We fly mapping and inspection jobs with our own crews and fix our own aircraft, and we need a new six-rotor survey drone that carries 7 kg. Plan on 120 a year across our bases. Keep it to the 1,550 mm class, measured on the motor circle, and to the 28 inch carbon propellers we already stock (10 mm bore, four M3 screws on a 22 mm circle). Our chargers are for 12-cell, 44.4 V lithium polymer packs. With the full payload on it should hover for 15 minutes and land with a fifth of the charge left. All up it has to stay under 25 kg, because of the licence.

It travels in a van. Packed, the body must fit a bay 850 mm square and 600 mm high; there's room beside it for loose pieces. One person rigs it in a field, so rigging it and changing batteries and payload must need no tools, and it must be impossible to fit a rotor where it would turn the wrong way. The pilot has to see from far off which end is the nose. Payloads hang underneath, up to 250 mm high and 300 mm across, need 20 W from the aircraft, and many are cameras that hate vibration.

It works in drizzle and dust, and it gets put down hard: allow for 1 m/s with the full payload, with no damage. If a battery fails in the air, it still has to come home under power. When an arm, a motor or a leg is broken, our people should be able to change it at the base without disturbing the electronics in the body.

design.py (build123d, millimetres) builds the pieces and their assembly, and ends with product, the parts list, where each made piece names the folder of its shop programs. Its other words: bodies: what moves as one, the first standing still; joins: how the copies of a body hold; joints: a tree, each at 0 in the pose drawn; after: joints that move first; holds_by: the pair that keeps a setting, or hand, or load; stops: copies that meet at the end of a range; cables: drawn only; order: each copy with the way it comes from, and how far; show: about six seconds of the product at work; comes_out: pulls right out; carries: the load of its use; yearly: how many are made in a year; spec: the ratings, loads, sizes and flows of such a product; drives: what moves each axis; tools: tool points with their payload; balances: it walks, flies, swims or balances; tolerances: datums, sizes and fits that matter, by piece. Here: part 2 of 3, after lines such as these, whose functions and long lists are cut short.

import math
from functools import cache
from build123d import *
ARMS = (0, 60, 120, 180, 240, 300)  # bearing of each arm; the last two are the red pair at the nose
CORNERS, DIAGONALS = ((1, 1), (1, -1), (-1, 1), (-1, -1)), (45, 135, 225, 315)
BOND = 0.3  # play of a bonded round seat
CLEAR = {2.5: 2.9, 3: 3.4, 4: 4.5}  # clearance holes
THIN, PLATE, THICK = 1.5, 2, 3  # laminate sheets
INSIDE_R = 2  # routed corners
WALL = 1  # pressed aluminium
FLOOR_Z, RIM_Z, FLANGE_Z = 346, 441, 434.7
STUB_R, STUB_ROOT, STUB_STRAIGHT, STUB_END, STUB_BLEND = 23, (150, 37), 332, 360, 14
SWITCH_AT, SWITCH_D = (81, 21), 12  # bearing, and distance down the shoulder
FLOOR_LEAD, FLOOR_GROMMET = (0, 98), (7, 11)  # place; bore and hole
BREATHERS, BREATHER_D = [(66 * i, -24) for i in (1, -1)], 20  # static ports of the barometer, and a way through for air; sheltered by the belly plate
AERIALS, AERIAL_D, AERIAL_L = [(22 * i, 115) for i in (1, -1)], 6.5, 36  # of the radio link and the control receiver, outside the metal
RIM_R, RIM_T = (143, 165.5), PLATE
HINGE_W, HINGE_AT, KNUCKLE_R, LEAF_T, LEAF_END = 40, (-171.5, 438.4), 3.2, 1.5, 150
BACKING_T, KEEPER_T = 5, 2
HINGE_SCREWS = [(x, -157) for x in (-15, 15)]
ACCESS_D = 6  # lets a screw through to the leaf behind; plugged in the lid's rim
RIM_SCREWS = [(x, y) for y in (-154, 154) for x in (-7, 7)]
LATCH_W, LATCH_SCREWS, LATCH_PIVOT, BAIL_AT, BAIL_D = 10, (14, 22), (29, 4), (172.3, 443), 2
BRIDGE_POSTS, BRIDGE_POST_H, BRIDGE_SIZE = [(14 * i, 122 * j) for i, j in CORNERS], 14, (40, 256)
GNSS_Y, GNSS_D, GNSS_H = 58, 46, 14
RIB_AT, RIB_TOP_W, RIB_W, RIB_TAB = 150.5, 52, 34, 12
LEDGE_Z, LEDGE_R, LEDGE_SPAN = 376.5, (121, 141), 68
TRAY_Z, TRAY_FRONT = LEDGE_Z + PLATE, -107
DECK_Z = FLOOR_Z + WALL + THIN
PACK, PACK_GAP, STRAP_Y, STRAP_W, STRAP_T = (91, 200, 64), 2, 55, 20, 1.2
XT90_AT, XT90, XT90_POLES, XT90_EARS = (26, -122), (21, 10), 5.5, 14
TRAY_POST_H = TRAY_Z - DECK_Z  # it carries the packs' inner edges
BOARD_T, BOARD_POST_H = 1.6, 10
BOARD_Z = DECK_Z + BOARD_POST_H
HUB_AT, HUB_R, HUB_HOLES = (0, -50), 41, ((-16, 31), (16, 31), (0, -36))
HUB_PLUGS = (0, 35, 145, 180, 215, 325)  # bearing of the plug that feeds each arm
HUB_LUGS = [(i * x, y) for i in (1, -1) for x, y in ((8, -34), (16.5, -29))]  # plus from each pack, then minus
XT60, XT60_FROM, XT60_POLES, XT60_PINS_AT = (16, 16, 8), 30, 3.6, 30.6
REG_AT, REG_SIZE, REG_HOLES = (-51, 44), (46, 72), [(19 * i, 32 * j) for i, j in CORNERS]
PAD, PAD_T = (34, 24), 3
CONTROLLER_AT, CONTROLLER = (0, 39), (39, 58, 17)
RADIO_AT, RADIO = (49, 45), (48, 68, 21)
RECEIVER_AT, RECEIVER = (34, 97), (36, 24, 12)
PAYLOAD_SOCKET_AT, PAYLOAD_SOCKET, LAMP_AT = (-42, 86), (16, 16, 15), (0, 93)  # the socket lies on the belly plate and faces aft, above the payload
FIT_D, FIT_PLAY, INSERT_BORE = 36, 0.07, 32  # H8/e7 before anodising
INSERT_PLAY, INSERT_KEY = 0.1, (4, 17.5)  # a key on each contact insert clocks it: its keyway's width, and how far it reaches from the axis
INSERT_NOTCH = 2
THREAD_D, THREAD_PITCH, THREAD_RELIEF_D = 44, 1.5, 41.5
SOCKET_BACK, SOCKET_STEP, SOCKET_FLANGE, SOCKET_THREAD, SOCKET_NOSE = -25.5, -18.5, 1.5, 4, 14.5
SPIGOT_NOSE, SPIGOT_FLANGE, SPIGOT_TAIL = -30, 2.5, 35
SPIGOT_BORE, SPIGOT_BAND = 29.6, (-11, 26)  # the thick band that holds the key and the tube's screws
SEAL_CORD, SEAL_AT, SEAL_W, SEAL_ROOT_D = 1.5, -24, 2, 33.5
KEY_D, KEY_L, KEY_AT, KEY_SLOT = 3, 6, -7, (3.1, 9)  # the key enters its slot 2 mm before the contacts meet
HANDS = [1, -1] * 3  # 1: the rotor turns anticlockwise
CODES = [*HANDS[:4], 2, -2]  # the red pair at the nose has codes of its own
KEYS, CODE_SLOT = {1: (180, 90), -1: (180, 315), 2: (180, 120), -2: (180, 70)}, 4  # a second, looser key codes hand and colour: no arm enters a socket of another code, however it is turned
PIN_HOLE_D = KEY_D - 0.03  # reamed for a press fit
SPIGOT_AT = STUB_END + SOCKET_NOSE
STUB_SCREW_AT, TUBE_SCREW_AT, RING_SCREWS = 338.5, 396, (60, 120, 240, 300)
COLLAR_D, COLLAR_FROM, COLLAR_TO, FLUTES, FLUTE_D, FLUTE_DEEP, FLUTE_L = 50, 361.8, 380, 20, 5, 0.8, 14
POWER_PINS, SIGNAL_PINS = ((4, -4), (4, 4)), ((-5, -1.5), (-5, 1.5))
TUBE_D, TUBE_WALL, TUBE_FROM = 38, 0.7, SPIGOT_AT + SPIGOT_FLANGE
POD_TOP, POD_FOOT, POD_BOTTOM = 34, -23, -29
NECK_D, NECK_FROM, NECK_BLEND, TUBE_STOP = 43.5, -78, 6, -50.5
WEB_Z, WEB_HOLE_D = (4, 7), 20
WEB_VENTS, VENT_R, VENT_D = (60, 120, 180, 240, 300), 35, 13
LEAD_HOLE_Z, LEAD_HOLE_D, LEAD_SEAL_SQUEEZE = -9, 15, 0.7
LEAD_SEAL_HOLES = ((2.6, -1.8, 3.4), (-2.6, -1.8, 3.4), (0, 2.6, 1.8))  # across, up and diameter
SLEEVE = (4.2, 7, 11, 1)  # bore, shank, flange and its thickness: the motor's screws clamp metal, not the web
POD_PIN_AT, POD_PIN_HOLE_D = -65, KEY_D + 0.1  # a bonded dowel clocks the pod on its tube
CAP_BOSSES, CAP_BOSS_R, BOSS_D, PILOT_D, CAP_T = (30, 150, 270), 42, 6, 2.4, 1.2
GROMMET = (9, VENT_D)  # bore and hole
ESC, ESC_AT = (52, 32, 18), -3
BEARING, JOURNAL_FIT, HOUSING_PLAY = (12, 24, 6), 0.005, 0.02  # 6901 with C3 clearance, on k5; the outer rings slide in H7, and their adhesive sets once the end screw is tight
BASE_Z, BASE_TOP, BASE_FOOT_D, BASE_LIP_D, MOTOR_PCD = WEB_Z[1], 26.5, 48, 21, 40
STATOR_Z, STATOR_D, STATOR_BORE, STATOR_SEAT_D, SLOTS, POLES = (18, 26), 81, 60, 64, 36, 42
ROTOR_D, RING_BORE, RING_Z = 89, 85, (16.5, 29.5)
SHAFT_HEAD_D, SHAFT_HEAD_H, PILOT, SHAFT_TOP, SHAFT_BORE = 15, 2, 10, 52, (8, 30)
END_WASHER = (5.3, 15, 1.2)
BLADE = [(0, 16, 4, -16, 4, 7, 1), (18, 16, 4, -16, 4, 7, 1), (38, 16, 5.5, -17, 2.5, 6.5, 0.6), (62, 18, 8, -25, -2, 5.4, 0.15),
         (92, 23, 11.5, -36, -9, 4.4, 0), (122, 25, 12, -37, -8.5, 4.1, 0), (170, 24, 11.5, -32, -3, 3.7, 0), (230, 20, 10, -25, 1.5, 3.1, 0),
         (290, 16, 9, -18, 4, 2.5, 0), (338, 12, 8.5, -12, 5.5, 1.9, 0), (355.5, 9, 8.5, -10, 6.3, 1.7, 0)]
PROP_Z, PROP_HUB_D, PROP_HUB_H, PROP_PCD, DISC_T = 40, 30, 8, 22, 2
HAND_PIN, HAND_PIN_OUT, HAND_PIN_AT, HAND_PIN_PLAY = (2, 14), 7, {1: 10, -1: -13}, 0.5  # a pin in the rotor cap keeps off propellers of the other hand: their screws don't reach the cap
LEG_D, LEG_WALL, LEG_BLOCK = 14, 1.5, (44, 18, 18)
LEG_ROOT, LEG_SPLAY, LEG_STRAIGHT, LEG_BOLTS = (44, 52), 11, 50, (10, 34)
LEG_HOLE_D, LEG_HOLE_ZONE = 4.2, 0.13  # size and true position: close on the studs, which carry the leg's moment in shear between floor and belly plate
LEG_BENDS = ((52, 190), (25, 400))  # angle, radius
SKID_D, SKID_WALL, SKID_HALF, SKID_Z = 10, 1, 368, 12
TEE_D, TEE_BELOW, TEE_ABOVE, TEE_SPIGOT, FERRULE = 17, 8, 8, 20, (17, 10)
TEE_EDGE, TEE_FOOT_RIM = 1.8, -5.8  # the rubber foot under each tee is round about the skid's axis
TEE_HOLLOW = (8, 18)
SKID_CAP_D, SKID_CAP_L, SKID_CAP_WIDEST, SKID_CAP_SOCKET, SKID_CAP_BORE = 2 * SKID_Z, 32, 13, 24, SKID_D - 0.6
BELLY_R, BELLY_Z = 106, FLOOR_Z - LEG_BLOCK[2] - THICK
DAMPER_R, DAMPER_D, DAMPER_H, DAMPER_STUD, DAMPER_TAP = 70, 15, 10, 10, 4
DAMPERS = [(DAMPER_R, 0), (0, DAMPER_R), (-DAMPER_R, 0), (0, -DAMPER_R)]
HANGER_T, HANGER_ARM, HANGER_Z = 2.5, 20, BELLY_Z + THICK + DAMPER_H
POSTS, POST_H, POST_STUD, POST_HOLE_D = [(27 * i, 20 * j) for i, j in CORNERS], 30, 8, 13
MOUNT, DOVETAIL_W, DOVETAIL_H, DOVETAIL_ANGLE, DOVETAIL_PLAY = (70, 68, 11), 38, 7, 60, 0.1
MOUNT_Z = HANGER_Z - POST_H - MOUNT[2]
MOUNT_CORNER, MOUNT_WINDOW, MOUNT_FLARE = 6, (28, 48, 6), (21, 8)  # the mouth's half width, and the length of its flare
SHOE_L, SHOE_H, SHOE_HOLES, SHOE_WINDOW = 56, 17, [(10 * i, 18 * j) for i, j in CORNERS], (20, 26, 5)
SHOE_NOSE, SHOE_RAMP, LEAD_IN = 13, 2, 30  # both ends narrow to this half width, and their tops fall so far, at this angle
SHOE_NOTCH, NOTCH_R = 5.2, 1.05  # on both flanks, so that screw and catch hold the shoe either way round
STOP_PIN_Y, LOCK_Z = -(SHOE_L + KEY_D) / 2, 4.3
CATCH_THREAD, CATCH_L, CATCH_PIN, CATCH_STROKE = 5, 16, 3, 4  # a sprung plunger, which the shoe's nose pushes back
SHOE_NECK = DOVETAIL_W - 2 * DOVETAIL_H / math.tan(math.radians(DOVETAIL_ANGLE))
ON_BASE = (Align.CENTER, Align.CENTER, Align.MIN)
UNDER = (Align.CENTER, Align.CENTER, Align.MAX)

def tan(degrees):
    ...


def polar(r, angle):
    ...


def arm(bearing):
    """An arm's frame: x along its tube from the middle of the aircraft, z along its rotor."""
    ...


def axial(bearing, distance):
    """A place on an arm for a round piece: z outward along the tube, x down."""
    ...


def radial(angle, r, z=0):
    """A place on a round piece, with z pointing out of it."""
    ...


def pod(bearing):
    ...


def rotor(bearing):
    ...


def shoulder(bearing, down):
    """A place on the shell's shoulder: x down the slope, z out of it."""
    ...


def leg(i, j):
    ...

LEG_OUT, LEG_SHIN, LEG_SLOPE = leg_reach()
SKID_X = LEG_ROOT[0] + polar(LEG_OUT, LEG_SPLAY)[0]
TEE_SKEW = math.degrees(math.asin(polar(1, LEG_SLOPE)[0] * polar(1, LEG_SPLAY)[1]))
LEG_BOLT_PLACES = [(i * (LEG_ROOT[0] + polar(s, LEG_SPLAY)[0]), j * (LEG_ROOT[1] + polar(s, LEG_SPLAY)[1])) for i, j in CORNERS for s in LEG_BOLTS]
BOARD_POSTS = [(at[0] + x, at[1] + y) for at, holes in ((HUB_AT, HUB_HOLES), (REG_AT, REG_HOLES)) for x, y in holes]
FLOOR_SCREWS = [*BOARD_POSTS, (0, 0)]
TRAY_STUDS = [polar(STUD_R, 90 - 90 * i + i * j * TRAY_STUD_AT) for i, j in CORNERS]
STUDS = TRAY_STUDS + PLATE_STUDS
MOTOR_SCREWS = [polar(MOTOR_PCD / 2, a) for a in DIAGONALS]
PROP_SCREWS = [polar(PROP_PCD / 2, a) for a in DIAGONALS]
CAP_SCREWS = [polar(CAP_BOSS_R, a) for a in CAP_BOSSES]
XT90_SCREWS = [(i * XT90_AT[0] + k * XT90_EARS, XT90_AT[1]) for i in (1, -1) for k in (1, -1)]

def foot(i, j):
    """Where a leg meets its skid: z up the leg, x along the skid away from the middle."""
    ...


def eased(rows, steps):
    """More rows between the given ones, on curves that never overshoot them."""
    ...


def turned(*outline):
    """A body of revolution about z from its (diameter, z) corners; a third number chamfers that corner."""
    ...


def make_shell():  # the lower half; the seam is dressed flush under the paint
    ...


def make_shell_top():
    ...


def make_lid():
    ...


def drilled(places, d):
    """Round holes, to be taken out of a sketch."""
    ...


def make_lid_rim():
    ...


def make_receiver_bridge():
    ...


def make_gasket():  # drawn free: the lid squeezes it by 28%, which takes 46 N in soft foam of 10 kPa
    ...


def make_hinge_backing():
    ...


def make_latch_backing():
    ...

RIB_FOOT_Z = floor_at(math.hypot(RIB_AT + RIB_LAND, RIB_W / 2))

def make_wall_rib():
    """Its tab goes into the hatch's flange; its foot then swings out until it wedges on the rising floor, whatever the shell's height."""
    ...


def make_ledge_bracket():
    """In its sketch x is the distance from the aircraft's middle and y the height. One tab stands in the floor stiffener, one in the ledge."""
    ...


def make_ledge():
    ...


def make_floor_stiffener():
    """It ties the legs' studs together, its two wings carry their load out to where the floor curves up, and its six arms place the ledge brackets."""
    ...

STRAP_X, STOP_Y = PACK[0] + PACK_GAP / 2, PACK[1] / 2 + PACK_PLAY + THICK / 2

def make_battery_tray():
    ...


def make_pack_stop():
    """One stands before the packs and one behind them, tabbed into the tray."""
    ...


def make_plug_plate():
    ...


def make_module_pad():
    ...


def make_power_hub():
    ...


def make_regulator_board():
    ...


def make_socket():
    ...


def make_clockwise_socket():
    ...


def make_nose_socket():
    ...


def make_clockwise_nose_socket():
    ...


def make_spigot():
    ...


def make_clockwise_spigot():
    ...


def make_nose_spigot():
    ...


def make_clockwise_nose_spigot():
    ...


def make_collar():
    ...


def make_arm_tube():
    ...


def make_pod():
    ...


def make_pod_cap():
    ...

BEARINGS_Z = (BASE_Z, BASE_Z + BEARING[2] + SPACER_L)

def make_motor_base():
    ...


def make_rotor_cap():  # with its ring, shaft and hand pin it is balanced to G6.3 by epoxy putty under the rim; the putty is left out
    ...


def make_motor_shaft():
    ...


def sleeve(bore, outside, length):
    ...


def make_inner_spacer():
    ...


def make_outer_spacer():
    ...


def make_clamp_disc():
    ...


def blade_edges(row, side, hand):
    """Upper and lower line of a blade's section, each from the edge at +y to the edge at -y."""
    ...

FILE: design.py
def blade_sections(hand):
    rows = eased(BLADE, 2)
    return [blade_edges(row, -1, hand) for row in rows[:0:-1]] + [blade_edges(row, 1, hand) for row in rows]


def propeller(hand):
    with BuildPart() as p:
        add(Solid.make_loft([Wire(lines) for lines in blade_sections(hand)]))
        Cylinder(PROP_HUB_D / 2, PROP_HUB_H, align=ON_BASE)
        Hole(PILOT / 2)
        with Locations(*[(i * HAND_PIN_AT[hand], 0) for i in (1, -1)]):  # drilled for the hand pin, twice for balance
            Hole((HAND_PIN[0] + HAND_PIN_PLAY) / 2)
        with Locations(*PROP_SCREWS):
            Hole(3.2 / 2)
    return p.part


# ================================================================ Landing gear and payload mount
def make_leg():  # the four spring back from 16 J, a touchdown at 1.25 m/s with the full payload
    with BuildLine() as path:
        last = Line((0, 0), (LEG_STRAIGHT, 0))
        for angle, radius in LEG_BENDS:
            last = JernArc(last @ 1, last % 1, radius, -angle)
        PolarLine(last @ 1, LEG_SHIN - TEE_ABOVE, -LEG_SLOPE)
    with BuildPart() as p:
        with BuildSketch(Plane.YZ):
            Circle(LEG_D / 2)
            Circle(LEG_D / 2 - LEG_WALL, mode=Mode.SUBTRACT)
        sweep(path=Plane.XZ * path.wire())
        with Locations(*[(x, 0) for x in LEG_BOLTS]):
            Cylinder(CLEAR[4] / 2, 2 * LEG_D, mode=Mode.SUBTRACT)
    return p.part


def make_leg_block():
    with BuildPart() as p:
        with BuildSketch(Plane.YZ):
            Rectangle(*LEG_BLOCK[1:])
            Circle((LEG_D + BOND) / 2, mode=Mode.SUBTRACT)
        extrude(amount=LEG_BLOCK[0])
        with Locations(*[(x, 0) for x in LEG_BOLTS]):
            Hole(LEG_HOLE_D / 2)
        chamfer(p.edges().filter_by(GeomType.CIRCLE).sort_by(Axis.X)[-1], 0.5)
    return p.part


def make_tee():
    spigot, top = LEG_D - 2 * LEG_WALL - BOND, TEE_ABOVE + TEE_SPIGOT
    with BuildPart() as p:
        add(turned((0, -TEE_BELOW), (TEE_D, -TEE_BELOW, TEE_EDGE), (TEE_D, TEE_ABOVE), (spigot, TEE_ABOVE), (spigot, top, 0.6), (TEE_HOLLOW[0], top),
                   (TEE_HOLLOW[0], top - TEE_HOLLOW[1]), (0, top - TEE_HOLLOW[1] - TEE_HOLLOW[0] / 2 / tan(70))))
        with Locations(Rot(0, 90 + TEE_SKEW, 0)):
            Cylinder((SKID_D + BOND) / 2, 2 * TEE_D, mode=Mode.SUBTRACT)
        with Locations(radial(90, 0)):
            Cylinder(4 / 2, TEE_D, align=ON_BASE, mode=Mode.SUBTRACT)
    return p.part


def tee_foot_shapes():
    """The foot's sole, and the end of the tee that it is bonded on."""
    with BuildPart() as sole:
        Sphere(SKID_Z)
        split(bisect_by=Plane.XY.offset(TEE_FOOT_RIM), keep=Keep.BOTTOM)
    return sole.part, turned((0, -TEE_BELOW), (TEE_D + 0.1, -TEE_BELOW, TEE_EDGE), (TEE_D + 0.1, TEE_FOOT_RIM), (0, TEE_FOOT_RIM))


def make_tee_foot():
    sole, seat = tee_foot_shapes()
    with BuildPart() as p:
        add(sole)
        add(seat, mode=Mode.SUBTRACT)
    return p.part


def make_ferrule():
    return sleeve(LEG_D + BOND, *FERRULE)


def make_skid():
    return sleeve(SKID_D - 2 * SKID_WALL, SKID_D, 2 * SKID_HALF)


def skid_cap_outside():
    with BuildPart() as p:
        with BuildSketch(Plane.XZ):
            with Locations((0, SKID_CAP_WIDEST)):
                Ellipse(SKID_CAP_D / 2, SKID_CAP_L - SKID_CAP_WIDEST)
            Rectangle(SKID_CAP_D, SKID_CAP_L, align=Align.MIN, mode=Mode.INTERSECT)
        revolve(axis=Axis.Z)
    return p.part


def make_skid_cap():
    with BuildPart() as p:
        add(skid_cap_outside())
        Cylinder(SKID_CAP_BORE / 2, SKID_CAP_SOCKET, align=ON_BASE, mode=Mode.SUBTRACT)
    return p.part


def make_belly_plate():
    with BuildPart() as p:
        with BuildSketch():
            Circle(BELLY_R)
            add(drilled(LEG_BOLT_PLACES, LEG_HOLE_D), mode=Mode.SUBTRACT)
            add(drilled(DAMPERS, CLEAR[4]), mode=Mode.SUBTRACT)
            add(drilled(POSTS, POST_HOLE_D), mode=Mode.SUBTRACT)
            add(drilled([LAMP_AT], 8), mode=Mode.SUBTRACT)
        extrude(amount=THICK)
    return p.part


def make_hanger():
    with BuildPart() as p:
        with BuildSketch() as s:
            Rectangle(2 * POSTS[0][0] + 14, 2 * POSTS[0][1] + 14)
            for turn in (0, 90):
                SlotCenterToCenter(2 * DAMPER_R, HANGER_ARM, rotation=turn)
            fillet([v for v in s.vertices() if math.hypot(v.X, v.Y) < DAMPER_R - HANGER_ARM], 5)
            RectangleRounded(2 * POSTS[0][0] - 16, 2 * POSTS[0][1] - 16, 8, mode=Mode.SUBTRACT)
            add(drilled(DAMPERS + POSTS, CLEAR[4]), mode=Mode.SUBTRACT)
        extrude(amount=HANGER_T)
    return p.part


MOUNT_MOUTH = SHOE_NECK / 2 + DOVETAIL_PLAY + 1 / tan(DOVETAIL_ANGLE)


def make_mount_receiver():
    with BuildPart() as p:
        with BuildSketch():
            RectangleRounded(*MOUNT[:2], MOUNT_CORNER)
            RectangleRounded(*MOUNT_WINDOW, mode=Mode.SUBTRACT)
            add(drilled(POSTS, 4), mode=Mode.SUBTRACT)
            add(drilled([(0, STOP_PIN_Y)], PIN_HOLE_D), mode=Mode.SUBTRACT)
        extrude(amount=MOUNT[2])
        with BuildSketch(Plane.XZ):
            half = [(MOUNT_MOUTH, 0), (MOUNT_MOUTH, 1), (DOVETAIL_W / 2 + DOVETAIL_PLAY, DOVETAIL_H)]
            Polygon(*half, *[(-x, z) for x, z in half[::-1]], align=None)
        extrude(amount=MOUNT[1], both=True, mode=Mode.SUBTRACT)
        with BuildSketch():  # the flared mouth
            half = [(MOUNT_MOUTH, MOUNT[1] / 2 - MOUNT_FLARE[1]), (MOUNT_FLARE[0], MOUNT[1] / 2)]
            Polygon(*half, *[(-x, y) for x, y in half[::-1]], align=None)
        extrude(amount=DOVETAIL_H, mode=Mode.SUBTRACT)
        for angle, d in ((0, 4), (180, CATCH_THREAD)):
            with Locations(radial(angle, 0, LOCK_Z)):
                Cylinder(d / 2, MOUNT[0], align=ON_BASE, mode=Mode.SUBTRACT)
    return p.part


SHOE_TOP = DOVETAIL_H - DOVETAIL_PLAY
SHOE_EDGE = SHOE_NECK / 2 + (SHOE_TOP - 1) / tan(DOVETAIL_ANGLE)


def shoe_plan():
    taper = SHOE_L / 2 - (SHOE_EDGE - SHOE_NOSE) / tan(LEAD_IN)
    half = [(SHOE_NOSE, -SHOE_L / 2), (SHOE_EDGE, -taper), (SHOE_EDGE, taper), (SHOE_NOSE, SHOE_L / 2)]
    return [*half, *[(-x, -y) for x, y in half]]


def make_payload_shoe():  # payloads bolt to its four M4 holes
    with BuildPart() as p:
        with BuildSketch(Plane.XY.offset(SHOE_TOP)):
            Polygon(*shoe_plan(), align=None)
            RectangleRounded(*SHOE_WINDOW, mode=Mode.SUBTRACT)
            add(drilled(SHOE_HOLES, 4), mode=Mode.SUBTRACT)
        extrude(amount=-SHOE_H)
        for i in (1, -1):
            with BuildSketch(Plane.XZ):  # neck and flank
                Polygon(*[(i * x, z) for x, z in ((SHOE_NECK / 2, -SHOE_H), (SHOE_EDGE, -SHOE_H), (SHOE_EDGE, SHOE_TOP - 1), (SHOE_NECK / 2, 0))[::i]], align=None)
            extrude(amount=SHOE_L, both=True, mode=Mode.SUBTRACT)
            with BuildSketch(Plane.YZ):  # the ramp on top of each end
                Polygon(*[(i * y, z) for y, z in ((SHOE_L / 2, SHOE_TOP - SHOE_RAMP), (SHOE_L / 2, SHOE_TOP), (SHOE_L / 2 - SHOE_RAMP / tan(LEAD_IN), SHOE_TOP))[::i]], align=None)
            extrude(amount=SHOE_EDGE, both=True, mode=Mode.SUBTRACT)
        with BuildSketch():
            with Locations(*[(i * (SHOE_NECK / 2 + 6), 0) for i in (1, -1)]):
                RectangleRounded(12, SHOE_NOTCH, NOTCH_R)
        extrude(amount=SHOE_TOP, mode=Mode.SUBTRACT)
    return p.part


# ================================================================ Bought parts
@cache
def button_screw(d, length):  # ISO 7380
    head, high, key = {2.5: (4.7, 1.4, 1.5), 3: (5.7, 1.65, 2), 4: (7.6, 2.2, 2.5), 5: (9.5, 2.75, 3)}[d]
    with BuildPart() as p:
        with BuildSketch(Plane.XZ):
            with BuildLine():
                side = Polyline((0.2 * head, high), (0, high), (0, -length), (0.38 * d, -length), (d / 2, 0.12 * d - length), (d / 2, 0), (head / 2, 0), (head / 2, 0.15 * high))
                RadiusArc(side @ 0, side @ 1, 0.62 * head)
            make_face()
        revolve(axis=Axis.Z)
        with BuildSketch(Plane.XY.offset(high)):
            RegularPolygon(key / 2, 6, major_radius=False)
        extrude(amount=-0.6 * high, mode=Mode.SUBTRACT)
    return p.part


def tapping_screw(length):
    return turned((0, -length), (0.6, -length), (2.9, 2.3 - length), (2.9, 0), (5.5, 0), (5.5, 1.4), (3.6, 2.4), (0, 2.4))


def hexagon(d, flats, high):
    with BuildPart() as p:
        with BuildSketch():
            RegularPolygon(flats / 2, 6, major_radius=False)
            Circle(d / 2, mode=Mode.SUBTRACT)
        extrude(amount=high)
    return p.part


def lock_nut():  # ISO 10511 M4
    with BuildPart() as p:
        add(hexagon(4, 7, 3.2))
        add(turned((4, 3.2), (6.6, 3.2), (5.6, 5), (4, 5)))
    return p.part


def dowel(d, length):
    return turned((0, 0), (d, 0, 0.1 * d), (d, length, 0.1 * d), (0, length))


def o_ring(bore):
    with BuildPart() as p:
        Torus((bore + SEAL_CORD) / 2, SEAL_CORD / 2)
    return p.part


def grommet(bore, hole, wall):
    return turned((bore, -1.2), (hole + 3, -1.2, 0.6), (hole + 3, 0), (hole, 0), (hole, wall), (hole + 3, wall), (hole + 3, wall + 1.2, 0.6), (bore, wall + 1.2))


TOOTH_W, TOOTH_R = 2.2, (32.5, 39.3)


def stator_core():
    with BuildPart() as p:
        with BuildSketch(Plane.XY.offset(STATOR_Z[0])):
            Circle(STATOR_D / 2)
            Circle(TOOTH_R[1], mode=Mode.SUBTRACT)
            with PolarLocations(STATOR_D / 2, SLOTS, 180 / SLOTS):
                Rectangle(4, 1.6, mode=Mode.SUBTRACT)
            Circle(TOOTH_R[0])
            with PolarLocations(sum(TOOTH_R) / 2, SLOTS):
                Rectangle(TOOTH_R[1] - TOOTH_R[0] + 1, TOOTH_W)
            Circle(STATOR_BORE / 2, mode=Mode.SUBTRACT)
        extrude(amount=STATOR_Z[1] - STATOR_Z[0])
    return p.part


COIL_END = 2.5


def stator_winding():
    stack = STATOR_Z[1] - STATOR_Z[0]
    with BuildPart() as coil:
        with BuildSketch(Plane.YZ.offset(TOOTH_R[0] + 0.4)):
            with Locations((0, sum(STATOR_Z) / 2)):
                SlotOverall(stack + 2 * COIL_END, 4.8, rotation=90)
                Rectangle(TOOTH_W, stack, mode=Mode.SUBTRACT)
        extrude(amount=TOOTH_R[1] - TOOTH_R[0] - 0.8)
    with BuildPart() as p:
        add(Pos(0, 0, STATOR_Z[0] - COIL_END - 0.3) * sleeve(2 * VENT_R - 3, 2 * VENT_R + 3, 1.2))
        with PolarLocations(0, SLOTS):
            add(coil.part)
    return p.part


def magnet_ring():
    with BuildPart() as p:
        add(Pos(0, 0, RING_Z[0]) * sleeve(RING_BORE, ROTOR_D, RING_Z[1] - RING_Z[0]))
        with BuildSketch(Plane.XY.offset(STATOR_Z[0] - 0.5)):
            with PolarLocations(STATOR_D / 2 + 0.4, POLES):
                Rectangle(2, 4.8, align=(Align.MIN, Align.CENTER))
        extrude(amount=STATOR_Z[1] - STATOR_Z[0] + 1)
    return p.part


CONTACT_DEEP, INSERT_D = 9, INSERT_BORE - INSERT_PLAY
CONTACTS = [*[(at, 4) for at in POWER_PINS], *[(at, 1.5) for at in SIGNAL_PINS]]


def arm_receptacle():  # its contacts float 0.3 behind their funnels
    with BuildPart() as p:
        add(turned((0, -CONTACT_DEEP), (INSERT_D, -CONTACT_DEEP, 0.5), (INSERT_D, 0), (FIT_D - 0.4, 0), (FIT_D - 0.4, 1.5), (0, 1.5)))
        Box(INSERT_KEY[1] - 0.3, INSERT_KEY[0] - INSERT_PLAY, 6, align=(Align.MIN, Align.CENTER, Align.MAX))
        for at, d in CONTACTS:
            add(Pos(*at) * turned((0, -7), (d, -7), (d, 0.9), (d + 1.2, 1.5), (0, 1.5)), mode=Mode.SUBTRACT)
    return p.part


def arm_plug():  # its back is potted round the leads
    with BuildPart() as p:
        add(turned((0, -1.2), (FIT_D - 2, -1.2), (FIT_D - 2, 0), (INSERT_D, 0), (INSERT_D, CONTACT_DEEP, 0.5), (0, CONTACT_DEEP)))
        Box(INSERT_KEY[1] - 0.7, INSERT_KEY[0] - INSERT_PLAY, INSERT_NOTCH - 0.2, align=(Align.MIN, Align.CENTER, Align.MIN))
        for at, d in CONTACTS:
            add(Pos(*at) * turned((0, -8), (d, -8, d / 4), (d, 0), (0, 0)))
    return p.part


def lead_seal():
    """It shuts the way from the pod into the tube, and is drawn free; z runs along the leads, x down."""
    free, flange = LEAD_HOLE_D + 2 * LEAD_SEAL_SQUEEZE, LEAD_HOLE_D + 3
    with BuildPart() as p:
        add(turned((0, -1.5), (flange, -1.5), (flange, 0), (free, 0), (free, 4, 1.2), (0, 4)))
        for across, up, d in LEAD_SEAL_HOLES:
            with Locations((-up, across)):
                Hole(d / 2)
    return p.part


def motor_sleeve():
    bore, shank, flange, thick = SLEEVE
    return turned((bore, -thick), (flange, -thick), (flange, 0), (shank + 0.04, 0), (shank + 0.04, WEB_Z[1] - WEB_Z[0], 0.3), (bore, WEB_Z[1] - WEB_Z[0]))


def breather():
    bore = BREATHER_D - 4
    with BuildPart() as p:
        add(grommet(bore, BREATHER_D, WALL))
        with BuildSketch():  # the grille, over a water-repellent mesh that is left out
            with GridLocations(3, 0, 4, 1):
                Rectangle(1.2, bore)
        extrude(amount=-1.2)
    return p.part


def payload_socket():
    with BuildPart() as p:
        add(cased(PAYLOAD_SOCKET, 1.5))
        add(Pos(0, PAYLOAD_SOCKET[1] / 2, PAYLOAD_SOCKET[2] - 6.5) * Rot(-90, 0, 0) * sleeve(9, 12, 10))
    return p.part


def cased(size, corner=3, edge=0.8):
    with BuildPart() as p:
        with BuildSketch():
            RectangleRounded(*size[:2], corner)
        extrude(amount=size[2])
        chamfer(p.edges().group_by(Axis.Z)[-1], edge)
    return p.part


def speed_controller():
    with BuildPart() as p:
        add(cased(ESC))
        with Locations((0, 0, ESC[2])):
            with GridLocations(0, 4, 1, 7):
                Box(ESC[0], 2.2, 3, align=UNDER, mode=Mode.SUBTRACT)
    return p.part


def flight_controller():
    with BuildPart() as p:
        add(cased(CONTROLLER))
        with Locations(*[(0, j * CONTROLLER[1] / 2, CONTROLLER[2] / 2) for j in (1, -1)]):  # rows of keyed sockets
            with GridLocations(16, 0, 2, 1):
                Box(14, 4, 10)
    return p.part


def radio():
    with BuildPart() as p:
        add(cased(RADIO))
        with BuildSketch(Plane.XY.offset(RADIO[2])):  # the fan's grille
            with Locations((0, -14)):
                with GridLocations(3.2, 0, 7, 1):
                    Rectangle(1.8, 24)
                Circle(11.5, mode=Mode.INTERSECT)
        extrude(amount=-3, mode=Mode.SUBTRACT)
        with Locations(Pos(12, RADIO[1] / 2, 14) * Rot(-90, 0, 0)):  # the aerial's socket
            Cylinder(3, 5, align=ON_BASE)
    return p.part


def battery_pack():
    with BuildPart() as p:
        Box(*PACK, align=ON_BASE)
        fillet(p.edges().filter_by(Axis.Y), 4)
    return p.part


def strap():
    low, high = -PLATE, PACK[2]
    with BuildPart() as p:
        with BuildSketch(Plane.XZ) as s:
            with Locations((0, (low + high) / 2)):
                Rectangle(2 * (STRAP_X + STRAP_T), high - low + 2 * STRAP_T)
                fillet(s.vertices().group_by(Axis.Y)[-1], 4 + STRAP_T)
                fillet(s.vertices().group_by(Axis.Y)[0], STRAP_T)
        extrude(amount=STRAP_W / 2, both=True)
        with BuildSketch(Plane.XZ) as s:
            with Locations((0, (low + high) / 2)):
                Rectangle(2 * STRAP_X, high - low)
                fillet(s.vertices().group_by(Axis.Y)[-1], 4)
        extrude(amount=STRAP_W, both=True, mode=Mode.SUBTRACT)
    return p.part


XT90_H, PACK_PLUG_H = 12, 15


def pack_socket():  # XT90
    with BuildPart() as p:
        with BuildSketch(Plane.XY.offset(-0.8)):
            RectangleRounded(*XT90, INSIDE_R)
        extrude(amount=XT90_H + 0.8)
        with BuildSketch():
            SlotOverall(2 * XT90_EARS + 7, XT90[1] + 3)
            add(drilled([(k * XT90_EARS, 0) for k in (1, -1)], 2.5), mode=Mode.SUBTRACT)
        extrude(amount=4)
        with BuildSketch(Plane.XY.offset(XT90_H)):
            add(keyed(XT90[0] - 2, XT90[1] - 2))
        extrude(amount=-9, mode=Mode.SUBTRACT)
    return p.part


def keyed(width, depth):
    """The outline of an XT plug's nose: two corners are cut, so that it enters one way only."""
    with BuildSketch() as s:
        Rectangle(width, depth)
        chamfer(s.vertices().group_by(Axis.X)[0], depth / 4)
    return s.sketch


def xt_plug(width, depth, length):
    with BuildPart() as p:
        add(cased((width, depth, length), 1.5, 0.5))
        with BuildSketch():
            add(keyed(width - 1.96, depth - 1.96))
        extrude(amount=-8)
    return p.part


def hub_socket():  # XT60, lying on the board
    with BuildPart() as p:
        Box(XT60[1], XT60[2], XT60[0], align=UNDER)
        with BuildSketch():
            add(keyed(XT60[1] - 2, XT60[2] - 2))
        extrude(amount=-9, mode=Mode.SUBTRACT)
    return p.part


def hinge_leaf(moving):
    """Half of the butt hinge, about its pin along x."""
    under = RIM_Z - RIM_T - LEAF_T - HINGE_AT[1] if moving else FLANGE_Z - HINGE_AT[1]
    middle = HINGE_W / 3
    with BuildPart() as p:
        with Locations((0, KNUCKLE_R + 0.4, under)):
            Box(HINGE_W, -HINGE_AT[0] - LEAF_END - KNUCKLE_R - 0.4, LEAF_T, align=(Align.CENTER, Align.MIN, Align.MIN))
        for x, width in ((0, middle - 0.2),) if moving else ((-middle, middle), (middle, middle)):
            with BuildSketch(Plane.YZ.offset(x)):
                Circle(KNUCKLE_R if not moving else KNUCKLE_R - 0.1)
                with Locations((0, under)):
                    Rectangle(KNUCKLE_R + 1, LEAF_T, align=Align.MIN)
                if moving:
                    Circle(1.5, mode=Mode.SUBTRACT)
            extrude(amount=width / 2, both=True)
        if not moving:
            with BuildSketch(Plane.YZ):
                Circle(1.45)
            extrude(amount=HINGE_W / 2, both=True)
        with Locations(*[(x, y - HINGE_AT[0]) for x, y in (RIM_SCREWS[:2] if moving else HINGE_SCREWS)]):
            Hole(3.2 / 2)
        with Locations(*[(x, y - HINGE_AT[0]) for x, y in (HINGE_SCREWS if moving else RIM_SCREWS[:2])]):
            Hole(ACCESS_D / 2)
    return p.part


LATCH = shoulder(90, 0)
BAIL = (LATCH.inverse() * Pos(0, *BAIL_AT)).position  # the bail's bar, in the latch's frame


def latch_base():
    with BuildPart() as p:
        with Locations((LATCH_SCREWS[0] - 4, 0, 0)):
            Box(LATCH_PIVOT[0] - LATCH_SCREWS[0] + 7, LATCH_W, 1, align=(Align.MIN, Align.CENTER, Align.MIN))
        with Locations((LATCH_PIVOT[0], 0, 0)):
            Box(5, LATCH_W, LATCH_PIVOT[1], align=ON_BASE)
        with Locations(Pos(LATCH_PIVOT[0], 0, LATCH_PIVOT[1]) * Rot(90, 0, 0)):
            Cylinder(2.5, LATCH_W)
            Cylinder(1, LATCH_W + 2.6)
        with Locations(*[(x, 0) for x in LATCH_SCREWS]):
            Hole(3.2 / 2)
    return p.part


def latch_lever():  # the bail has a pivot and a spring of its own and goes past centre; drawn as one with the lever
    x, z = LATCH_PIVOT
    with BuildPart() as p:
        for side in (1, -1):
            with BuildSketch(Plane.XZ.offset(side * (LATCH_W / 2 + 0.7))):
                SlotCenterPoint((x - 11, z), (x, z), 6)
                SlotCenterPoint(((x - 20 + BAIL.X) / 2, (z + BAIL.Z) / 2), (BAIL.X, BAIL.Z), BAIL_D + 0.4)
                with Locations((x, z)):
                    Circle(1.03, mode=Mode.SUBTRACT)
            extrude(amount=0.6, both=True)
        with Locations((x - 21, 0, z + 2)):
            Box(5, LATCH_W + 2.6, 1, align=ON_BASE)
        with Locations(Pos(BAIL.X, 0, BAIL.Z) * Rot(90, 0, 0)):
            Cylinder(BAIL_D / 2, LATCH_W + 2.6)
    return p.part


def latch_keeper():
    """Its tongue stands square to the line from the bail to the lever's pivot: the lid's pull is at dead centre. A ramp leads the bail onto it."""
    pivot = (LATCH * Pos(LATCH_PIVOT[0], 0, LATCH_PIVOT[1])).position
    bar, top = Vector(*BAIL_AT), RIM_Z - RIM_T
    pull = (Vector(pivot.Y, pivot.Z) - bar).normalized()
    along, touch = Vector(-pull.Y, pull.X), bar + pull * BAIL_D / 2
    knee = lambda start, z: start + along * ((z - start.Y) / along.Y)
    face = [knee(touch, top), touch + along * 1.2, touch + along * 5.2 + pull * 2]
    with BuildPart() as p:
        with BuildSketch(Plane.YZ):
            Polygon((LEAF_END, top), (LEAF_END, top - KEEPER_T), knee(touch + pull * KEEPER_T, top - KEEPER_T), *[v + pull * KEEPER_T for v in face[1:]], *face[::-1], align=None)
        extrude(amount=LATCH_W / 2 - 1, both=True)
        with Locations((0, LEAF_END, top)):
            Box(22, 11, KEEPER_T, align=(Align.CENTER, Align.MIN, Align.MAX))
        with Locations(*[(x, y, top) for x, y in RIM_SCREWS[2:]]):
            Hole(3.2 / 2, depth=2 * KEEPER_T)
    return p.part


def damper():
    return turned((0, -DAMPER_STUD), (4, -DAMPER_STUD), (4, 0), (DAMPER_D, 0), (DAMPER_D, 2), (DAMPER_D - 3, DAMPER_H / 2), (DAMPER_D, DAMPER_H - 2), (DAMPER_D, DAMPER_H), (4, DAMPER_H),
                  (4, DAMPER_H - DAMPER_TAP), (0, DAMPER_H - DAMPER_TAP))


LOCK_L = 25


def thumb_screw():
    return turned((0, 0), (4, 0, 0.5), (4, LOCK_L), (16, LOCK_L, 0.4), (16, LOCK_L + 3.5, 0.4), (0, LOCK_L + 3.5))


def catch_body():
    """z = 0 is the face that bears on the receiver."""
    with BuildPart() as p:
        add(hexagon(CATCH_PIN + 0.06, 8, 5))
        add(turned((CATCH_PIN + 0.06, -CATCH_L), (CATCH_THREAD, -CATCH_L, 0.3), (CATCH_THREAD, 0), (CATCH_PIN + 0.06, 0)))
    return p.part


def catch_pin():
    tip = SHOE_NECK / 2 + 0.3 - MOUNT[0] / 2
    return turned((0, tip), (CATCH_PIN, tip, 0.3), (CATCH_PIN, 5), (7, 5), (7, 10), (14, 12), (14, 15, 0.8), (0, 15))


def hanger_post():
    with BuildPart() as p:
        with BuildSketch():
            RegularPolygon(7 / 2, 6, major_radius=False)
        extrude(amount=POST_H)
        Cylinder(4 / 2, POST_STUD, align=UNDER)
        with Locations((0, 0, POST_H)):
            Cylinder(4 / 2, POST_STUD, align=UNDER, mode=Mode.SUBTRACT)
    return p.part


def hub_plug(angle):
    """The mouth of one of the hub's sockets, with z pointing out of it."""
    return Pos(*HUB_AT, BOARD_Z + BOARD_T + XT60[2] / 2) * radial(angle, XT60_FROM + XT60[0]) * Rot(0, 0, 90)


FLIP = Rot(180, 0, 0)
MODULE_Z = DECK_Z + PAD_T
PADS_AT = [(*CONTROLLER_AT, DECK_Z), (RADIO_AT[0], RADIO_AT[1] - 10, DECK_Z), (*RECEIVER_AT, DECK_Z)]
TRAY_TOP, PLATE_TOP = TRAY_Z + PLATE, TRAY_Z + THICK
BRIDGE_Z = RIM_Z + BRIDGE_POST_H
LOCK_AT, CATCH_AT = Pos(0, 0, MOUNT_Z) * radial(0, SHOE_NECK / 2, LOCK_Z), Pos(0, 0, MOUNT_Z) * radial(180, MOUNT[0] / 2, LOCK_Z)

if __name__ == "__main__":
    WHITE, RED = ARMS[:4], ARMS[4:]
    m3x6, m3x8, m3_nut, key_pin, hand_pin = button_screw(3, 6), button_screw(3, 8), hexagon(3, 5.5, 2.4), dowel(KEY_D, KEY_L), dowel(*HAND_PIN)
    rib, bracket, ledge, pad = make_wall_rib(), make_ledge_bracket(), make_ledge(), make_module_pad()
    sockets = {1: make_socket(), -1: make_clockwise_socket(), 2: make_nose_socket(), -2: make_clockwise_nose_socket()}
    spigots = {1: make_spigot(), -1: make_clockwise_spigot(), 2: make_nose_spigot(), -2: make_clockwise_nose_spigot()}
    collar, tube, cup, cup_cap = make_collar(), make_arm_tube(), make_pod(), make_pod_cap()
    base, rotor_cap, shaft, inner_spacer, outer_spacer, disc = make_motor_base(), make_rotor_cap(), make_motor_shaft(), make_inner_spacer(), make_outer_spacer(), make_clamp_disc()
    left_hand, right_hand = propeller(-1), propeller(1)
    bow, block, tee, tee_foot, ferrule, skid, skid_cap = make_leg(), make_leg_block(), make_tee(), make_tee_foot(), make_ferrule(), make_skid(), make_skid_cap()
    core, winding, magnets, esc, receptacle, plug = stator_core(), stator_winding(), magnet_ring(), speed_controller(), arm_receptacle(), arm_plug()
    inner_ring, outer_ring, washer = sleeve(BEARING[0], 15.8, BEARING[2]), sleeve(15.9, BEARING[1], BEARING[2]), sleeve(*END_WASHER)
    spigot_seal, collar_seal, lead_grommet = o_ring(SEAL_ROOT_D), o_ring(THREAD_RELIEF_D), grommet(*GROMMET, WEB_Z[1] - WEB_Z[0])
    cap_screw, set_screw, bolt_nut = tapping_screw(9.5), turned((0, -4), (4, -4, 0.6), (4, 0), (0, 0)), lock_nut()
    board_post, bridge_post, thumb_nut = hexagon(3, 5.5, BOARD_POST_H), hexagon(3, 5.5, BRIDGE_POST_H), turned((3, 0), (6, 0), (6, 3.9), (12, 3.9), (12, 6.9), (3, 6.9))
    pack, band, xt90, xt90_plug, xt60, xt60_plug = battery_pack(), strap(), pack_socket(), xt_plug(*XT90, PACK_PLUG_H), hub_socket(), xt_plug(*XT60[1:], XT60[0])
    leg_plug = turned((0, -1.5), (LEG_D, -1.5, 0.6), (LEG_D, 0), (LEG_D - 2 * LEG_WALL + 0.04, 0), (LEG_D - 2 * LEG_WALL + 0.04, 6, 0.8), (0, 6))
    gnss, bobbin = turned((0, 0), (GNSS_D, 0), (GNSS_D, GNSS_H, 4), (0, GNSS_H)), damper()
    pack_stop, bung, limiter, vent, post = make_pack_stop(), lead_seal(), motor_sleeve(), breather(), hanger_post()
    aerial = turned((0, -AERIAL_L), (8, -AERIAL_L, 2), (9, -8), (9, 0), (AERIAL_D - 0.15, 0), (AERIAL_D - 0.15, 6, 0.5), (0, 6))
    leg_stud = turned((0, 0), (4, 0), (4, 35, 0.45), (0, 35))
    assembly = Compound(children=[
        Pos() * make_shell(),  # Shell-1
        Pos() * make_shell_top(),  # Shell top-1
        Pos(0, 0, RIM_Z + BOND / 2) * make_lid(),  # Lid-1
        Pos(0, 0, RIM_Z - RIM_T) * make_lid_rim(),  # Lid rim-1
        Pos(0, 0, FLANGE_Z) * make_gasket(),  # Gasket-1
        Pos(0, *HINGE_AT) * hinge_leaf(False),  # Hinge shell leaf-1
        Pos(0, *HINGE_AT) * hinge_leaf(True),  # Hinge lid leaf-1
        Pos(0, HINGE_SCREWS[0][1], FLANGE_Z - WALL - BACKING_T) * make_hinge_backing(),  # Hinge backing-1
        *[Pos(x, y, FLANGE_Z + LEAF_T) * m3x8 for x, y in HINGE_SCREWS],  # Hinge screw
        LATCH * latch_base(),  # Latch base-1
        LATCH * latch_lever(),  # Latch lever-1
        Pos() * latch_keeper(),  # Latch keeper-1
        *[shoulder(90, down) * Pos(0, 0, 1) * m3x6 for down in LATCH_SCREWS],  # Latch screw
        shoulder(90, sum(LATCH_SCREWS) / 2) * Pos(0, 0, -WALL - BACKING_T - 0.04) * make_latch_backing(),  # Latch backing-1
        *[Pos(x, y, RIM_Z - RIM_T - (KEEPER_T if y > 0 else LEAF_T)) * FLIP * m3x8 for x, y in RIM_SCREWS],  # Rim screw
        *[Pos(x, y, RIM_Z) * m3_nut for x, y in RIM_SCREWS],  # Rim nut
        *[Pos(x, y, RIM_Z) * turned((0, -RIM_T), (ACCESS_D - BOND, -RIM_T, 0.3), (ACCESS_D - BOND, 0), (ACCESS_D + 2, 0), (ACCESS_D + 2, 0.8, 0.4), (0, 0.8)) for x, y in HINGE_SCREWS],  # Rim plug
        *[Pos(x, y, RIM_Z) * bridge_post for x, y in BRIDGE_POSTS],  # Bridge post
        Pos(0, 0, BRIDGE_Z) * make_receiver_bridge(),  # Receiver bridge-1
        *[Pos(x, y, BRIDGE_Z + THIN) * m3x6 for x, y in BRIDGE_POSTS],  # Bridge screw
        *[Pos(x, y, RIM_Z - RIM_T) * FLIP * m3x6 for x, y in BRIDGE_POSTS],  # Bridge screw
        *[Pos(0, j * GNSS_Y, BRIDGE_Z + THIN) * gnss for j in (-1, 1)],  # Satellite receiver

        shoulder(*SWITCH_AT) * turned((0, -16), (SWITCH_D, -16), (SWITCH_D, 0), (15, 0), (15, 1.5, 0.8), (9, 1.5), (9, 3, 0.5), (0, 3)),  # Safety switch-1
        Pos(0, 0, FLOOR_Z + WALL) * make_floor_stiffener(),  # Floor stiffener-1
        *[Rot(0, 0, b + 30) * Pos(RIB_AT, 0, RIB_FOOT_Z) * Plane.YZ.location * rib for b in ARMS],  # Wall rib
        *[Rot(0, 0, b) * Pos(0, THIN / 2, 0) * Plane.XZ.location * bracket for b in ARMS],  # Ledge bracket
        *[Pos(0, 0, LEDGE_Z) * Rot(0, 0, a) * ledge for a in (0, 180)],  # Ledge
        *[Pos(x, y, LEDGE_Z) * FLIP * button_screw(3, 10) for x, y in STUDS],  # Tray stud
        Pos(0, 0, TRAY_Z) * make_battery_tray(),  # Battery tray-1
        *[Pos(0, j * STOP_Y + THICK / 2, TRAY_TOP) * Plane.XZ.location * pack_stop for j in (1, -1)],  # Pack stop
        *[Pos(x, y, TRAY_TOP if (x, y) in TRAY_STUDS else PLATE_TOP) * thumb_nut for x, y in STUDS],  # Tray nut
        Pos(0, 0, DECK_Z) * hexagon(3, 5.5, TRAY_POST_H),  # Tray post-1
        Pos(0, 0, TRAY_Z) * make_plug_plate(),  # Plug plate-1
        *[Pos(i * XT90_AT[0], XT90_AT[1], PLATE_TOP) * xt90 for i in (1, -1)],  # Pack socket
        *[Pos(x, y, TRAY_Z) * FLIP * button_screw(2.5, 6) for x, y in XT90_SCREWS],  # Socket screw
        *[Pos(i * XT90_AT[0], XT90_AT[1], PLATE_TOP + XT90_H) * xt90_plug for i in (1, -1)],  # Pack plug
        *[Pos(i * (PACK[0] + PACK_GAP) / 2, 0, TRAY_TOP) * pack for i in (1, -1)],  # Battery pack
        *[Pos(0, j * STRAP_Y, TRAY_TOP) * band for j in (1, -1)],  # Strap
        *[Pos(x, y, DECK_Z) * board_post for x, y in BOARD_POSTS],  # Board post
        *[Pos(x, y, FLOOR_Z) * FLIP * m3x6 for x, y in FLOOR_SCREWS],  # Floor screw
        *[Pos(x, y, BOARD_Z + BOARD_T) * m3x6 for x, y in BOARD_POSTS],  # Board screw
        Pos(*HUB_AT, BOARD_Z) * make_power_hub(),  # Power hub-1
        *[hub_plug(a) * xt60 for a in HUB_PLUGS],  # Hub socket
        *[hub_plug(a) * xt60_plug for a in HUB_PLUGS],  # Hub plug
        Pos(*REG_AT, BOARD_Z) * make_regulator_board(),  # Regulator board-1
        *[Pos(*place) * pad for place in PADS_AT],  # Module pad
        Pos(*CONTROLLER_AT, MODULE_Z) * flight_controller(),  # Flight controller-1
        Pos(*RADIO_AT, MODULE_Z) * radio(),  # Radio link-1
        Pos(*RECEIVER_AT, MODULE_Z) * cased(RECEIVER),  # Control receiver-1
        Pos(*FLOOR_LEAD, FLOOR_Z) * grommet(*FLOOR_GROMMET, WALL),  # Floor grommet-1
        *[Pos(x, y, FLOOR_Z) * vent for x, y in BREATHERS],  # Breather
        *[Pos(x, y, FLOOR_Z) * aerial for x, y in AERIALS],  # Aerial
        *[axial(b, STUB_END) * sockets[1] for b in WHITE[0::2]],  # Socket
        *[axial(b, STUB_END) * sockets[-1] for b in WHITE[1::2]],  # Clockwise socket
        axial(RED[0], STUB_END) * sockets[2],  # Nose socket-1
        axial(RED[1], STUB_END) * sockets[-2],  # Clockwise nose socket-1
        *[axial(b, STUB_SCREW_AT) * radial(a, STUB_R) * m3x6 for b in ARMS for a in RING_SCREWS],  # Stub screw
        *[axial(b, STUB_END + SOCKET_STEP) * receptacle for b in ARMS],  # Arm receptacle
        *[axial(b, STUB_END + (SOCKET_FLANGE + SOCKET_THREAD) / 2) * collar_seal for b in ARMS],  # Collar seal
        *[axial(b, SPIGOT_AT) * spigots[1] for b in WHITE[0::2]],  # Spigot
        *[axial(b, SPIGOT_AT) * spigots[-1] for b in WHITE[1::2]],  # Clockwise spigot
        axial(RED[0], SPIGOT_AT) * spigots[2],  # Nose spigot-1
        axial(RED[1], SPIGOT_AT) * spigots[-2],  # Clockwise nose spigot-1
        *[axial(b, SPIGOT_AT) * radial(a, SPIGOT_BORE / 2, KEY_AT) * key_pin for b, code in zip(ARMS, CODES) for a in KEYS[code]],  # Key pin
        *[axial(b, SPIGOT_AT + SEAL_AT) * spigot_seal for b in ARMS],  # Spigot seal
        *[axial(b, SPIGOT_AT + SPIGOT_NOSE) * plug for b in ARMS],  # Arm plug
        *[axial(b, COLLAR_FROM) * collar for b in ARMS],  # Collar
        *[axial(b, TUBE_FROM) * tube for b in WHITE],  # White arm tube
        *[axial(b, TUBE_FROM) * tube for b in RED],  # Red arm tube
        *[axial(b, TUBE_SCREW_AT) * radial(a, TUBE_D / 2) * button_screw(3, 4) for b in ARMS for a in RING_SCREWS],  # Tube screw
        *[pod(b) * cup for b in WHITE],  # White pod
        *[pod(b) * cup for b in RED],  # Red pod
        *[pod(b) * Pos(POD_PIN_AT, 0, -NECK_D / 2) * key_pin for b in ARMS],  # Pod pin
        *[pod(b) * cup_cap for b in WHITE],  # White pod cap
        *[pod(b) * cup_cap for b in RED],  # Red pod cap
        *[pod(b) * Pos(x, y, POD_FOOT - 1.6) * FLIP * cap_screw for b in ARMS for x, y in CAP_SCREWS],  # Cap screw
        *[pod(b) * Pos(ESC_AT, 0, POD_BOTTOM + CAP_T) * esc for b in ARMS],  # Speed controller
        *[pod(b) * Pos(VENT_R, 0, WEB_Z[0]) * lead_grommet for b in ARMS],  # Lead grommet
        *[pod(b) * Pos(TUBE_STOP, 0, LEAD_HOLE_Z) * Rot(0, 90, 0) * bung for b in ARMS],  # Lead seal
        *[pod(b) * Pos(x, y, WEB_Z[0]) * limiter for b in ARMS for x, y in MOTOR_SCREWS],  # Motor sleeve
        *[pod(b) * base for b in ARMS],  # Motor base
        *[pod(b) * Pos(x, y, WEB_Z[0] - SLEEVE[3]) * FLIP * button_screw(4, 10) for b in ARMS for x, y in MOTOR_SCREWS],  # Motor screw
        *[pod(b) * core for b in ARMS],  # Stator core
        *[pod(b) * winding for b in ARMS],  # Stator winding
        *[pod(b) * Pos(0, 0, z) * outer_ring for b in ARMS for z in BEARINGS_Z],  # Bearing outer ring
        *[pod(b) * Pos(0, 0, z) * inner_ring for b in ARMS for z in BEARINGS_Z],  # Bearing inner ring
        *[pod(b) * Pos(0, 0, BASE_Z + BEARING[2]) * outer_spacer for b in ARMS],  # Outer spacer
        *[pod(b) * Pos(0, 0, z + BEARING[2]) * inner_spacer for b in ARMS for z in BEARINGS_Z],  # Inner spacer
        *[rotor(b) * shaft for b in ARMS],  # Motor shaft
        *[rotor(b) * rotor_cap for b in ARMS],  # Rotor cap
        *[rotor(b) * Pos(HAND_PIN_AT[hand], 0, PROP_Z + HAND_PIN_OUT - HAND_PIN[1]) * hand_pin for b, hand in zip(ARMS, HANDS)],  # Hand pin
        *[rotor(b) * magnets for b in ARMS],  # Magnet ring
        *[rotor(b) * Pos(0, 0, BASE_Z - END_WASHER[2]) * washer for b in ARMS],  # End washer
        *[rotor(b) * Pos(0, 0, BASE_Z - END_WASHER[2]) * FLIP * button_screw(5, 8) for b in ARMS],  # End screw
        *[rotor(b) * Pos(0, 0, PROP_Z) * right_hand for b in ARMS[0::2]],  # Anticlockwise propeller
        *[rotor(b) * Pos(0, 0, PROP_Z) * left_hand for b in ARMS[1::2]],  # Clockwise propeller
        *[rotor(b) * Pos(0, 0, PROP_Z + PROP_HUB_H) * disc for b in ARMS],  # Clamp disc
        *[rotor(b) * Pos(x, y, PROP_Z + PROP_HUB_H + DISC_T) * button_screw(3, 16) for b in ARMS for x, y in PROP_SCREWS],  # Propeller screw
        *[leg(i, j) * block for i, j in CORNERS],  # Leg block
        *[leg(i, j) * bow for i, j in CORNERS],  # Leg
        *[leg(i, j) * Rot(0, 90, 0) * leg_plug for i, j in CORNERS],  # Leg plug
        *[Pos(x, y, DECK_Z) * FLIP * leg_stud for x, y in LEG_BOLT_PLACES],  # Leg bolt
        *[Pos(x, y, BELLY_Z) * FLIP * bolt_nut for x, y in LEG_BOLT_PLACES],  # Leg nut
        *[foot(i, j) * tee for i, j in CORNERS],  # Tee
        *[foot(i, j) * Pos(0, 0, TEE_ABOVE) * ferrule for i, j in CORNERS],  # Ferrule
        *[foot(i, j) * radial(90, SKID_D / 2 + 4.04) * set_screw for i, j in CORNERS],  # Tee screw
        *[foot(i, j) * tee_foot for i, j in CORNERS],  # Tee foot
        *[Pos(i * SKID_X, SKID_HALF, SKID_Z) * Rot(90, 0, 0) * skid for i in (1, -1)],  # Skid
        *[Pos(i * SKID_X, j * (SKID_HALF - SKID_CAP_SOCKET), SKID_Z) * Rot(-90 * j, 0, 0) * skid_cap for i, j in CORNERS],  # Skid cap
        Pos(0, 0, BELLY_Z) * make_belly_plate(),  # Belly plate-1
        *[Pos(x, y, BELLY_Z + THICK) * bobbin for x, y in DAMPERS],  # Damper
        *[Pos(x, y, BELLY_Z) * FLIP * bolt_nut for x, y in DAMPERS],  # Damper nut
        Pos(0, 0, HANGER_Z) * make_hanger(),  # Hanger-1
        *[Pos(x, y, HANGER_Z + HANGER_T) * button_screw(4, 6) for x, y in DAMPERS],  # Damper screw
        *[Pos(x, y, HANGER_Z - POST_H) * post for x, y in POSTS],  # Hanger post
        *[Pos(x, y, HANGER_Z + HANGER_T) * button_screw(4, 10) for x, y in POSTS],  # Hanger screw
        Pos(0, 0, MOUNT_Z) * make_mount_receiver(),  # Mount receiver-1
        Pos(0, STOP_PIN_Y, MOUNT_Z + MOUNT[2] - 10) * dowel(KEY_D, 10),  # Stop pin-1
        Pos(0, 0, MOUNT_Z) * make_payload_shoe(),  # Payload shoe-1
        LOCK_AT * thumb_screw(),  # Lock screw-1
        CATCH_AT * catch_body(),  # Catch body-1
        CATCH_AT * catch_pin(),  # Catch pin-1
        Pos(*PAYLOAD_SOCKET_AT, BELLY_Z + THICK) * payload_socket(),  # Payload socket-1
        Pos(*LAMP_AT, BELLY_Z) * FLIP * cased((24, 20, 6)),  # Status lamp-1
    ])


# ================================================================ Wiring
# Supply rails
#   44.4 V: two 12-cell 11 Ah packs side by side on one rail, each by its own XT90 anti-spark plug and 8 AWG pair to the power hub;
#     46 A hovering with the full payload, 135 A at full thrust, 156 A with all six motors at their peak, for which the hub is laid out.
#     That is 78 A on each 90 A plug. Each pack's protection board cuts after 1 s above 90 A, and at once in a short.
#     Either pack alone carries a hover; the flight controller then holds the motors to 85 A in all.
#     A slow 2 A fuse on the hub feeds the regulator board.
#     From there the payload socket takes 25 W through a fast 0.75 A fuse of its own, in a holder: a short outside reaches neither converter.
#   12 V 1 A: the regulator board, behind a fast 1 A fuse of its own, for the radio link with its fan.
#   5 V 2 A: the regulator board, for the flight controller, which feeds the receivers and the lamp.
# Each motor: hub socket, XT60 plug, 14 AWG pair, arm contacts, 14 AWG pair, 60 A speed controller, three phase leads; 26 A at its peak.
#   Its throttle comes from the flight controller by a twisted pair through the same contacts. It has no brake and no encoder.
# Sensors: gyroscopes, accelerometers and barometer in the flight controller, which the breathers keep at the outside pressure; two satellite receivers with compasses on a supply pair and a CAN pair;
#   the hub's two shunts, one for each pack, by the sense lead. The radio link and the control receiver each have a coaxial lead to an aerial under the floor.
# Stopping: the safety switch inhibits all six speed controllers through the flight controller, the control receiver passes the
#   pilot's stop command, and pulling both packs' plugs opens the 44.4 V rail.
# The ties that hold the leads to ribs and brackets, and the small plugs at the ends of signal and phase leads, are left out
def at(place, *point):
    return (place * Pos(*point)).position


def way(place, *direction):
    return at(place, *direction) - place.position


def rounded(vector):
    return [round(v, 3) + 0 for v in vector]


def lead(d, colour, leaves, *points, arrives, heading=None, on_lid=0):
    """A cable through the points, which leaves, arrives and at some points heads in the given directions; its first points may ride on the lid."""
    points = [Vector(p) for p in points]
    ways = [Vector(leaves), *((b - a).normalized() + (c - b).normalized() for a, b, c in zip(points, points[1:], points[2:])), Vector(arrives)]
    ways = [Vector((heading or {}).get(k, w)) for k, w in enumerate(ways)]
    return {"d": d, "finish": colour + " rubber", "through": [["lid" if k < on_lid else "frame", rounded(p), rounded(w.normalized())] for k, (p, w) in enumerate(zip(points, ways))]}


AWG8, AWG14, PHASE, PAIR, SIGNAL, COAX = 6.2, 3.4, 2.6, 2.4, 1.8, 1.4
X, Y, Z = Vector(1, 0, 0), Vector(0, 1, 0), Vector(0, 0, 1)
RECEPTACLE_BACK, PLUG_BACK = STUB_END + SOCKET_STEP - CONTACT_DEEP, SPIGOT_AT + SPIGOT_NOSE + CONTACT_DEEP
SOCKETS_Z, SOCKETS_Y = MODULE_Z + CONTROLLER[2] / 2, [CONTROLLER_AT[1] + j * (CONTROLLER[1] / 2 + 2) for j in (-1, 1)]
JST_Z = BOARD_Z + BOARD_T + 2


def arm_leads(k):
    b, plug = ARMS[k], hub_plug(HUB_PLUGS[k])
    frame, cup, plan, out, up = arm(b), pod(b), Rot(0, 0, b), way(arm(b), 1, 0, 0), way(arm(b), 0, 0, 1)
    right = 1 if b in (0, 60, 300) else -1
    side, leads = right * (1 if b > 180 else -1), []
    esc_z, esc_ends = POD_BOTTOM + CAP_T + 12, (ESC_AT - ESC[0] / 2, ESC_AT + ESC[0] / 2)
    slack = lambda y, z: [at(cup, x, y + 10 * (-1) ** n, z) for n, x in enumerate(range(-340, -130, 35))]  # it lets the pod's cap come down with its controller
    sealed = lambda n: [at(cup, TUBE_STOP + x, LEAD_SEAL_HOLES[n][0], LEAD_HOLE_Z + LEAD_SEAL_HOLES[n][1]) for x in (-3, 5)]
    for pole, colour in ((1, "red"), (-1, "black")):
        past_modules = [(right * 77 - pole * 3, 2 + right * pole * 2, 365), (right * 88 - pole * 3, 36, 363), (right * 84 - pole * 3, 72, 362)] if b in (60, 120) else []
        leads.append(lead(AWG14, colour, way(plug, 0, 0, 1), at(plug, pole * XT60_POLES, 0, XT60[0]), *past_modules, at(plan, 128, side * 16 + pole * 2.5, 364),
                          at(plan, 166, side * 13 + pole * 2, 381), at(frame, 220, side * 4 + pole * 2, -6), at(frame, RECEPTACLE_BACK, pole * 4, -4), arrives=out))
        leads.append(lead(AWG14, colour, out, at(frame, PLUG_BACK, pole * 4, -4), *slack(pole * 2, -7), at(cup, -110, pole * 2.2, LEAD_HOLE_Z), *sealed(pole < 0),
                          at(cup, esc_ends[0], pole * 3, esc_z + 1), arrives=way(cup, 1, 0, -0.25), heading={8: out, 9: out}))
    bays = {60: 0, 120: 0, 0: 1, 180: 1, 300: 2, 240: 2}[b]
    along_wall = [(*polar(190 - 2 * bays, 90 - right * a), 392 + 3 * bays) for a in range(32, 30 + 60 * bays - 8, 15)]
    leads.append(lead(SIGNAL, "orange", Y, (right * (3 + 2.5 * (2 - bays)), SOCKETS_Y[1], SOCKETS_Z + 3), (right * (19 - 2 * bays), 100, 370), (right * (42 - 2 * bays), 138, 372), *along_wall,
                      at(frame, 222, right * 8, 4), at(frame, 262, right * 2, 5), at(frame, RECEPTACLE_BACK, 0, 5), arrives=out))
    leads.append(lead(SIGNAL, "orange", out, at(frame, PLUG_BACK, 0, 5), *slack(0, 2), at(cup, -110, 0, -3), *sealed(2), at(cup, esc_ends[0], 0, esc_z + 2.5), arrives=way(cup, 1, 0, -0.35), heading={8: out, 9: out}))
    for y, colour in ((-2.8, "black"), (0, "blue"), (2.8, "red")):
        r, loop_z = 13 + y, -5.8
        loop = [(esc_ends[1], y, esc_z), (esc_ends[1] + r, -13, esc_z), (esc_ends[1], -13 - r, esc_z + 4), (esc_ends[1] - r, -13, loop_z), (esc_ends[1], y, loop_z),
                (VENT_R, y, loop_z + VENT_R - esc_ends[1]), (VENT_R, y, STATOR_Z[0] - COIL_END - 0.3)]
        leads.append(lead(PHASE, colour, out, *[at(cup, *point) for point in loop], arrives=up, heading={3: way(cup, 0, 1, 0), 4: out, 5: up}))
    return leads


def pack_leads():
    leads, top, tail, y = [], PLATE_TOP + XT90_H + PACK_PLUG_H, PLATE_TOP - 0.8, XT90_AT[1]
    for i in (1, -1):
        for pole, colour in ((1, "red"), (-1, "black")):
            x = i * XT90_AT[0] + pole * XT90_POLES
            leads.append(lead(AWG8, colour, Z, (x, y, top), (x, -PACK[1] / 2, top - PACK[1] / 2 - y), arrives=Y))
            lug = Vector(*HUB_AT, BOARD_Z + BOARD_T + AWG8 / 2) + Vector(HUB_LUGS[(pole < 0) * 2 + (i == pole)])
            level = Vector(lug.X - x, lug.Y - y).normalized()
            bow = lug - level * 24 + Z * (0 if i == pole else 3.5 * pole)  # the inner two cross; all four bow enough to lift the plug plate off its studs
            leads.append(lead(AWG8, colour, level / 4 - Z, (x, y, tail), bow, lug, arrives=level, heading={1: level}))
    return leads


def receiver_leads(k, colour):
    """Supply pair or CAN pair of the satellite receivers; a loose turn in the shell's cheek pays out as the lid opens."""
    z, by = BRIDGE_Z + THIN + 4 + 2.6 * k, 2.6 * k
    turn = [(*polar(170 + by + a / 60, polar(4.7, a)[1] - 22), 398 + polar(14, a)[0]) for a in range(0, 361, 60)]
    return [lead(PAIR, colour, -Y, (0, GNSS_Y - GNSS_D / 2, z), (0, GNSS_D / 2 - GNSS_Y, z), arrives=-Y, on_lid=2),
            lead(PAIR, colour, X, (GNSS_D / 2, -GNSS_Y, z), (42 + by, -80, z), (44 + by, -104, z - 2), (46 + by, -127, 438), (70 + by, -116, 408), (96, -112, 398 + by), (128, -104 - by, 408), *turn,
                 *[(*polar(178 + by, a), 410) for a in range(-5, 60, 20)], (58, 152, 388 + by), (38, 132, 373 + by), (24, 100, 373 + by), (12, SOCKETS_Y[1], SOCKETS_Z + by), arrives=-Y, on_lid=3)]
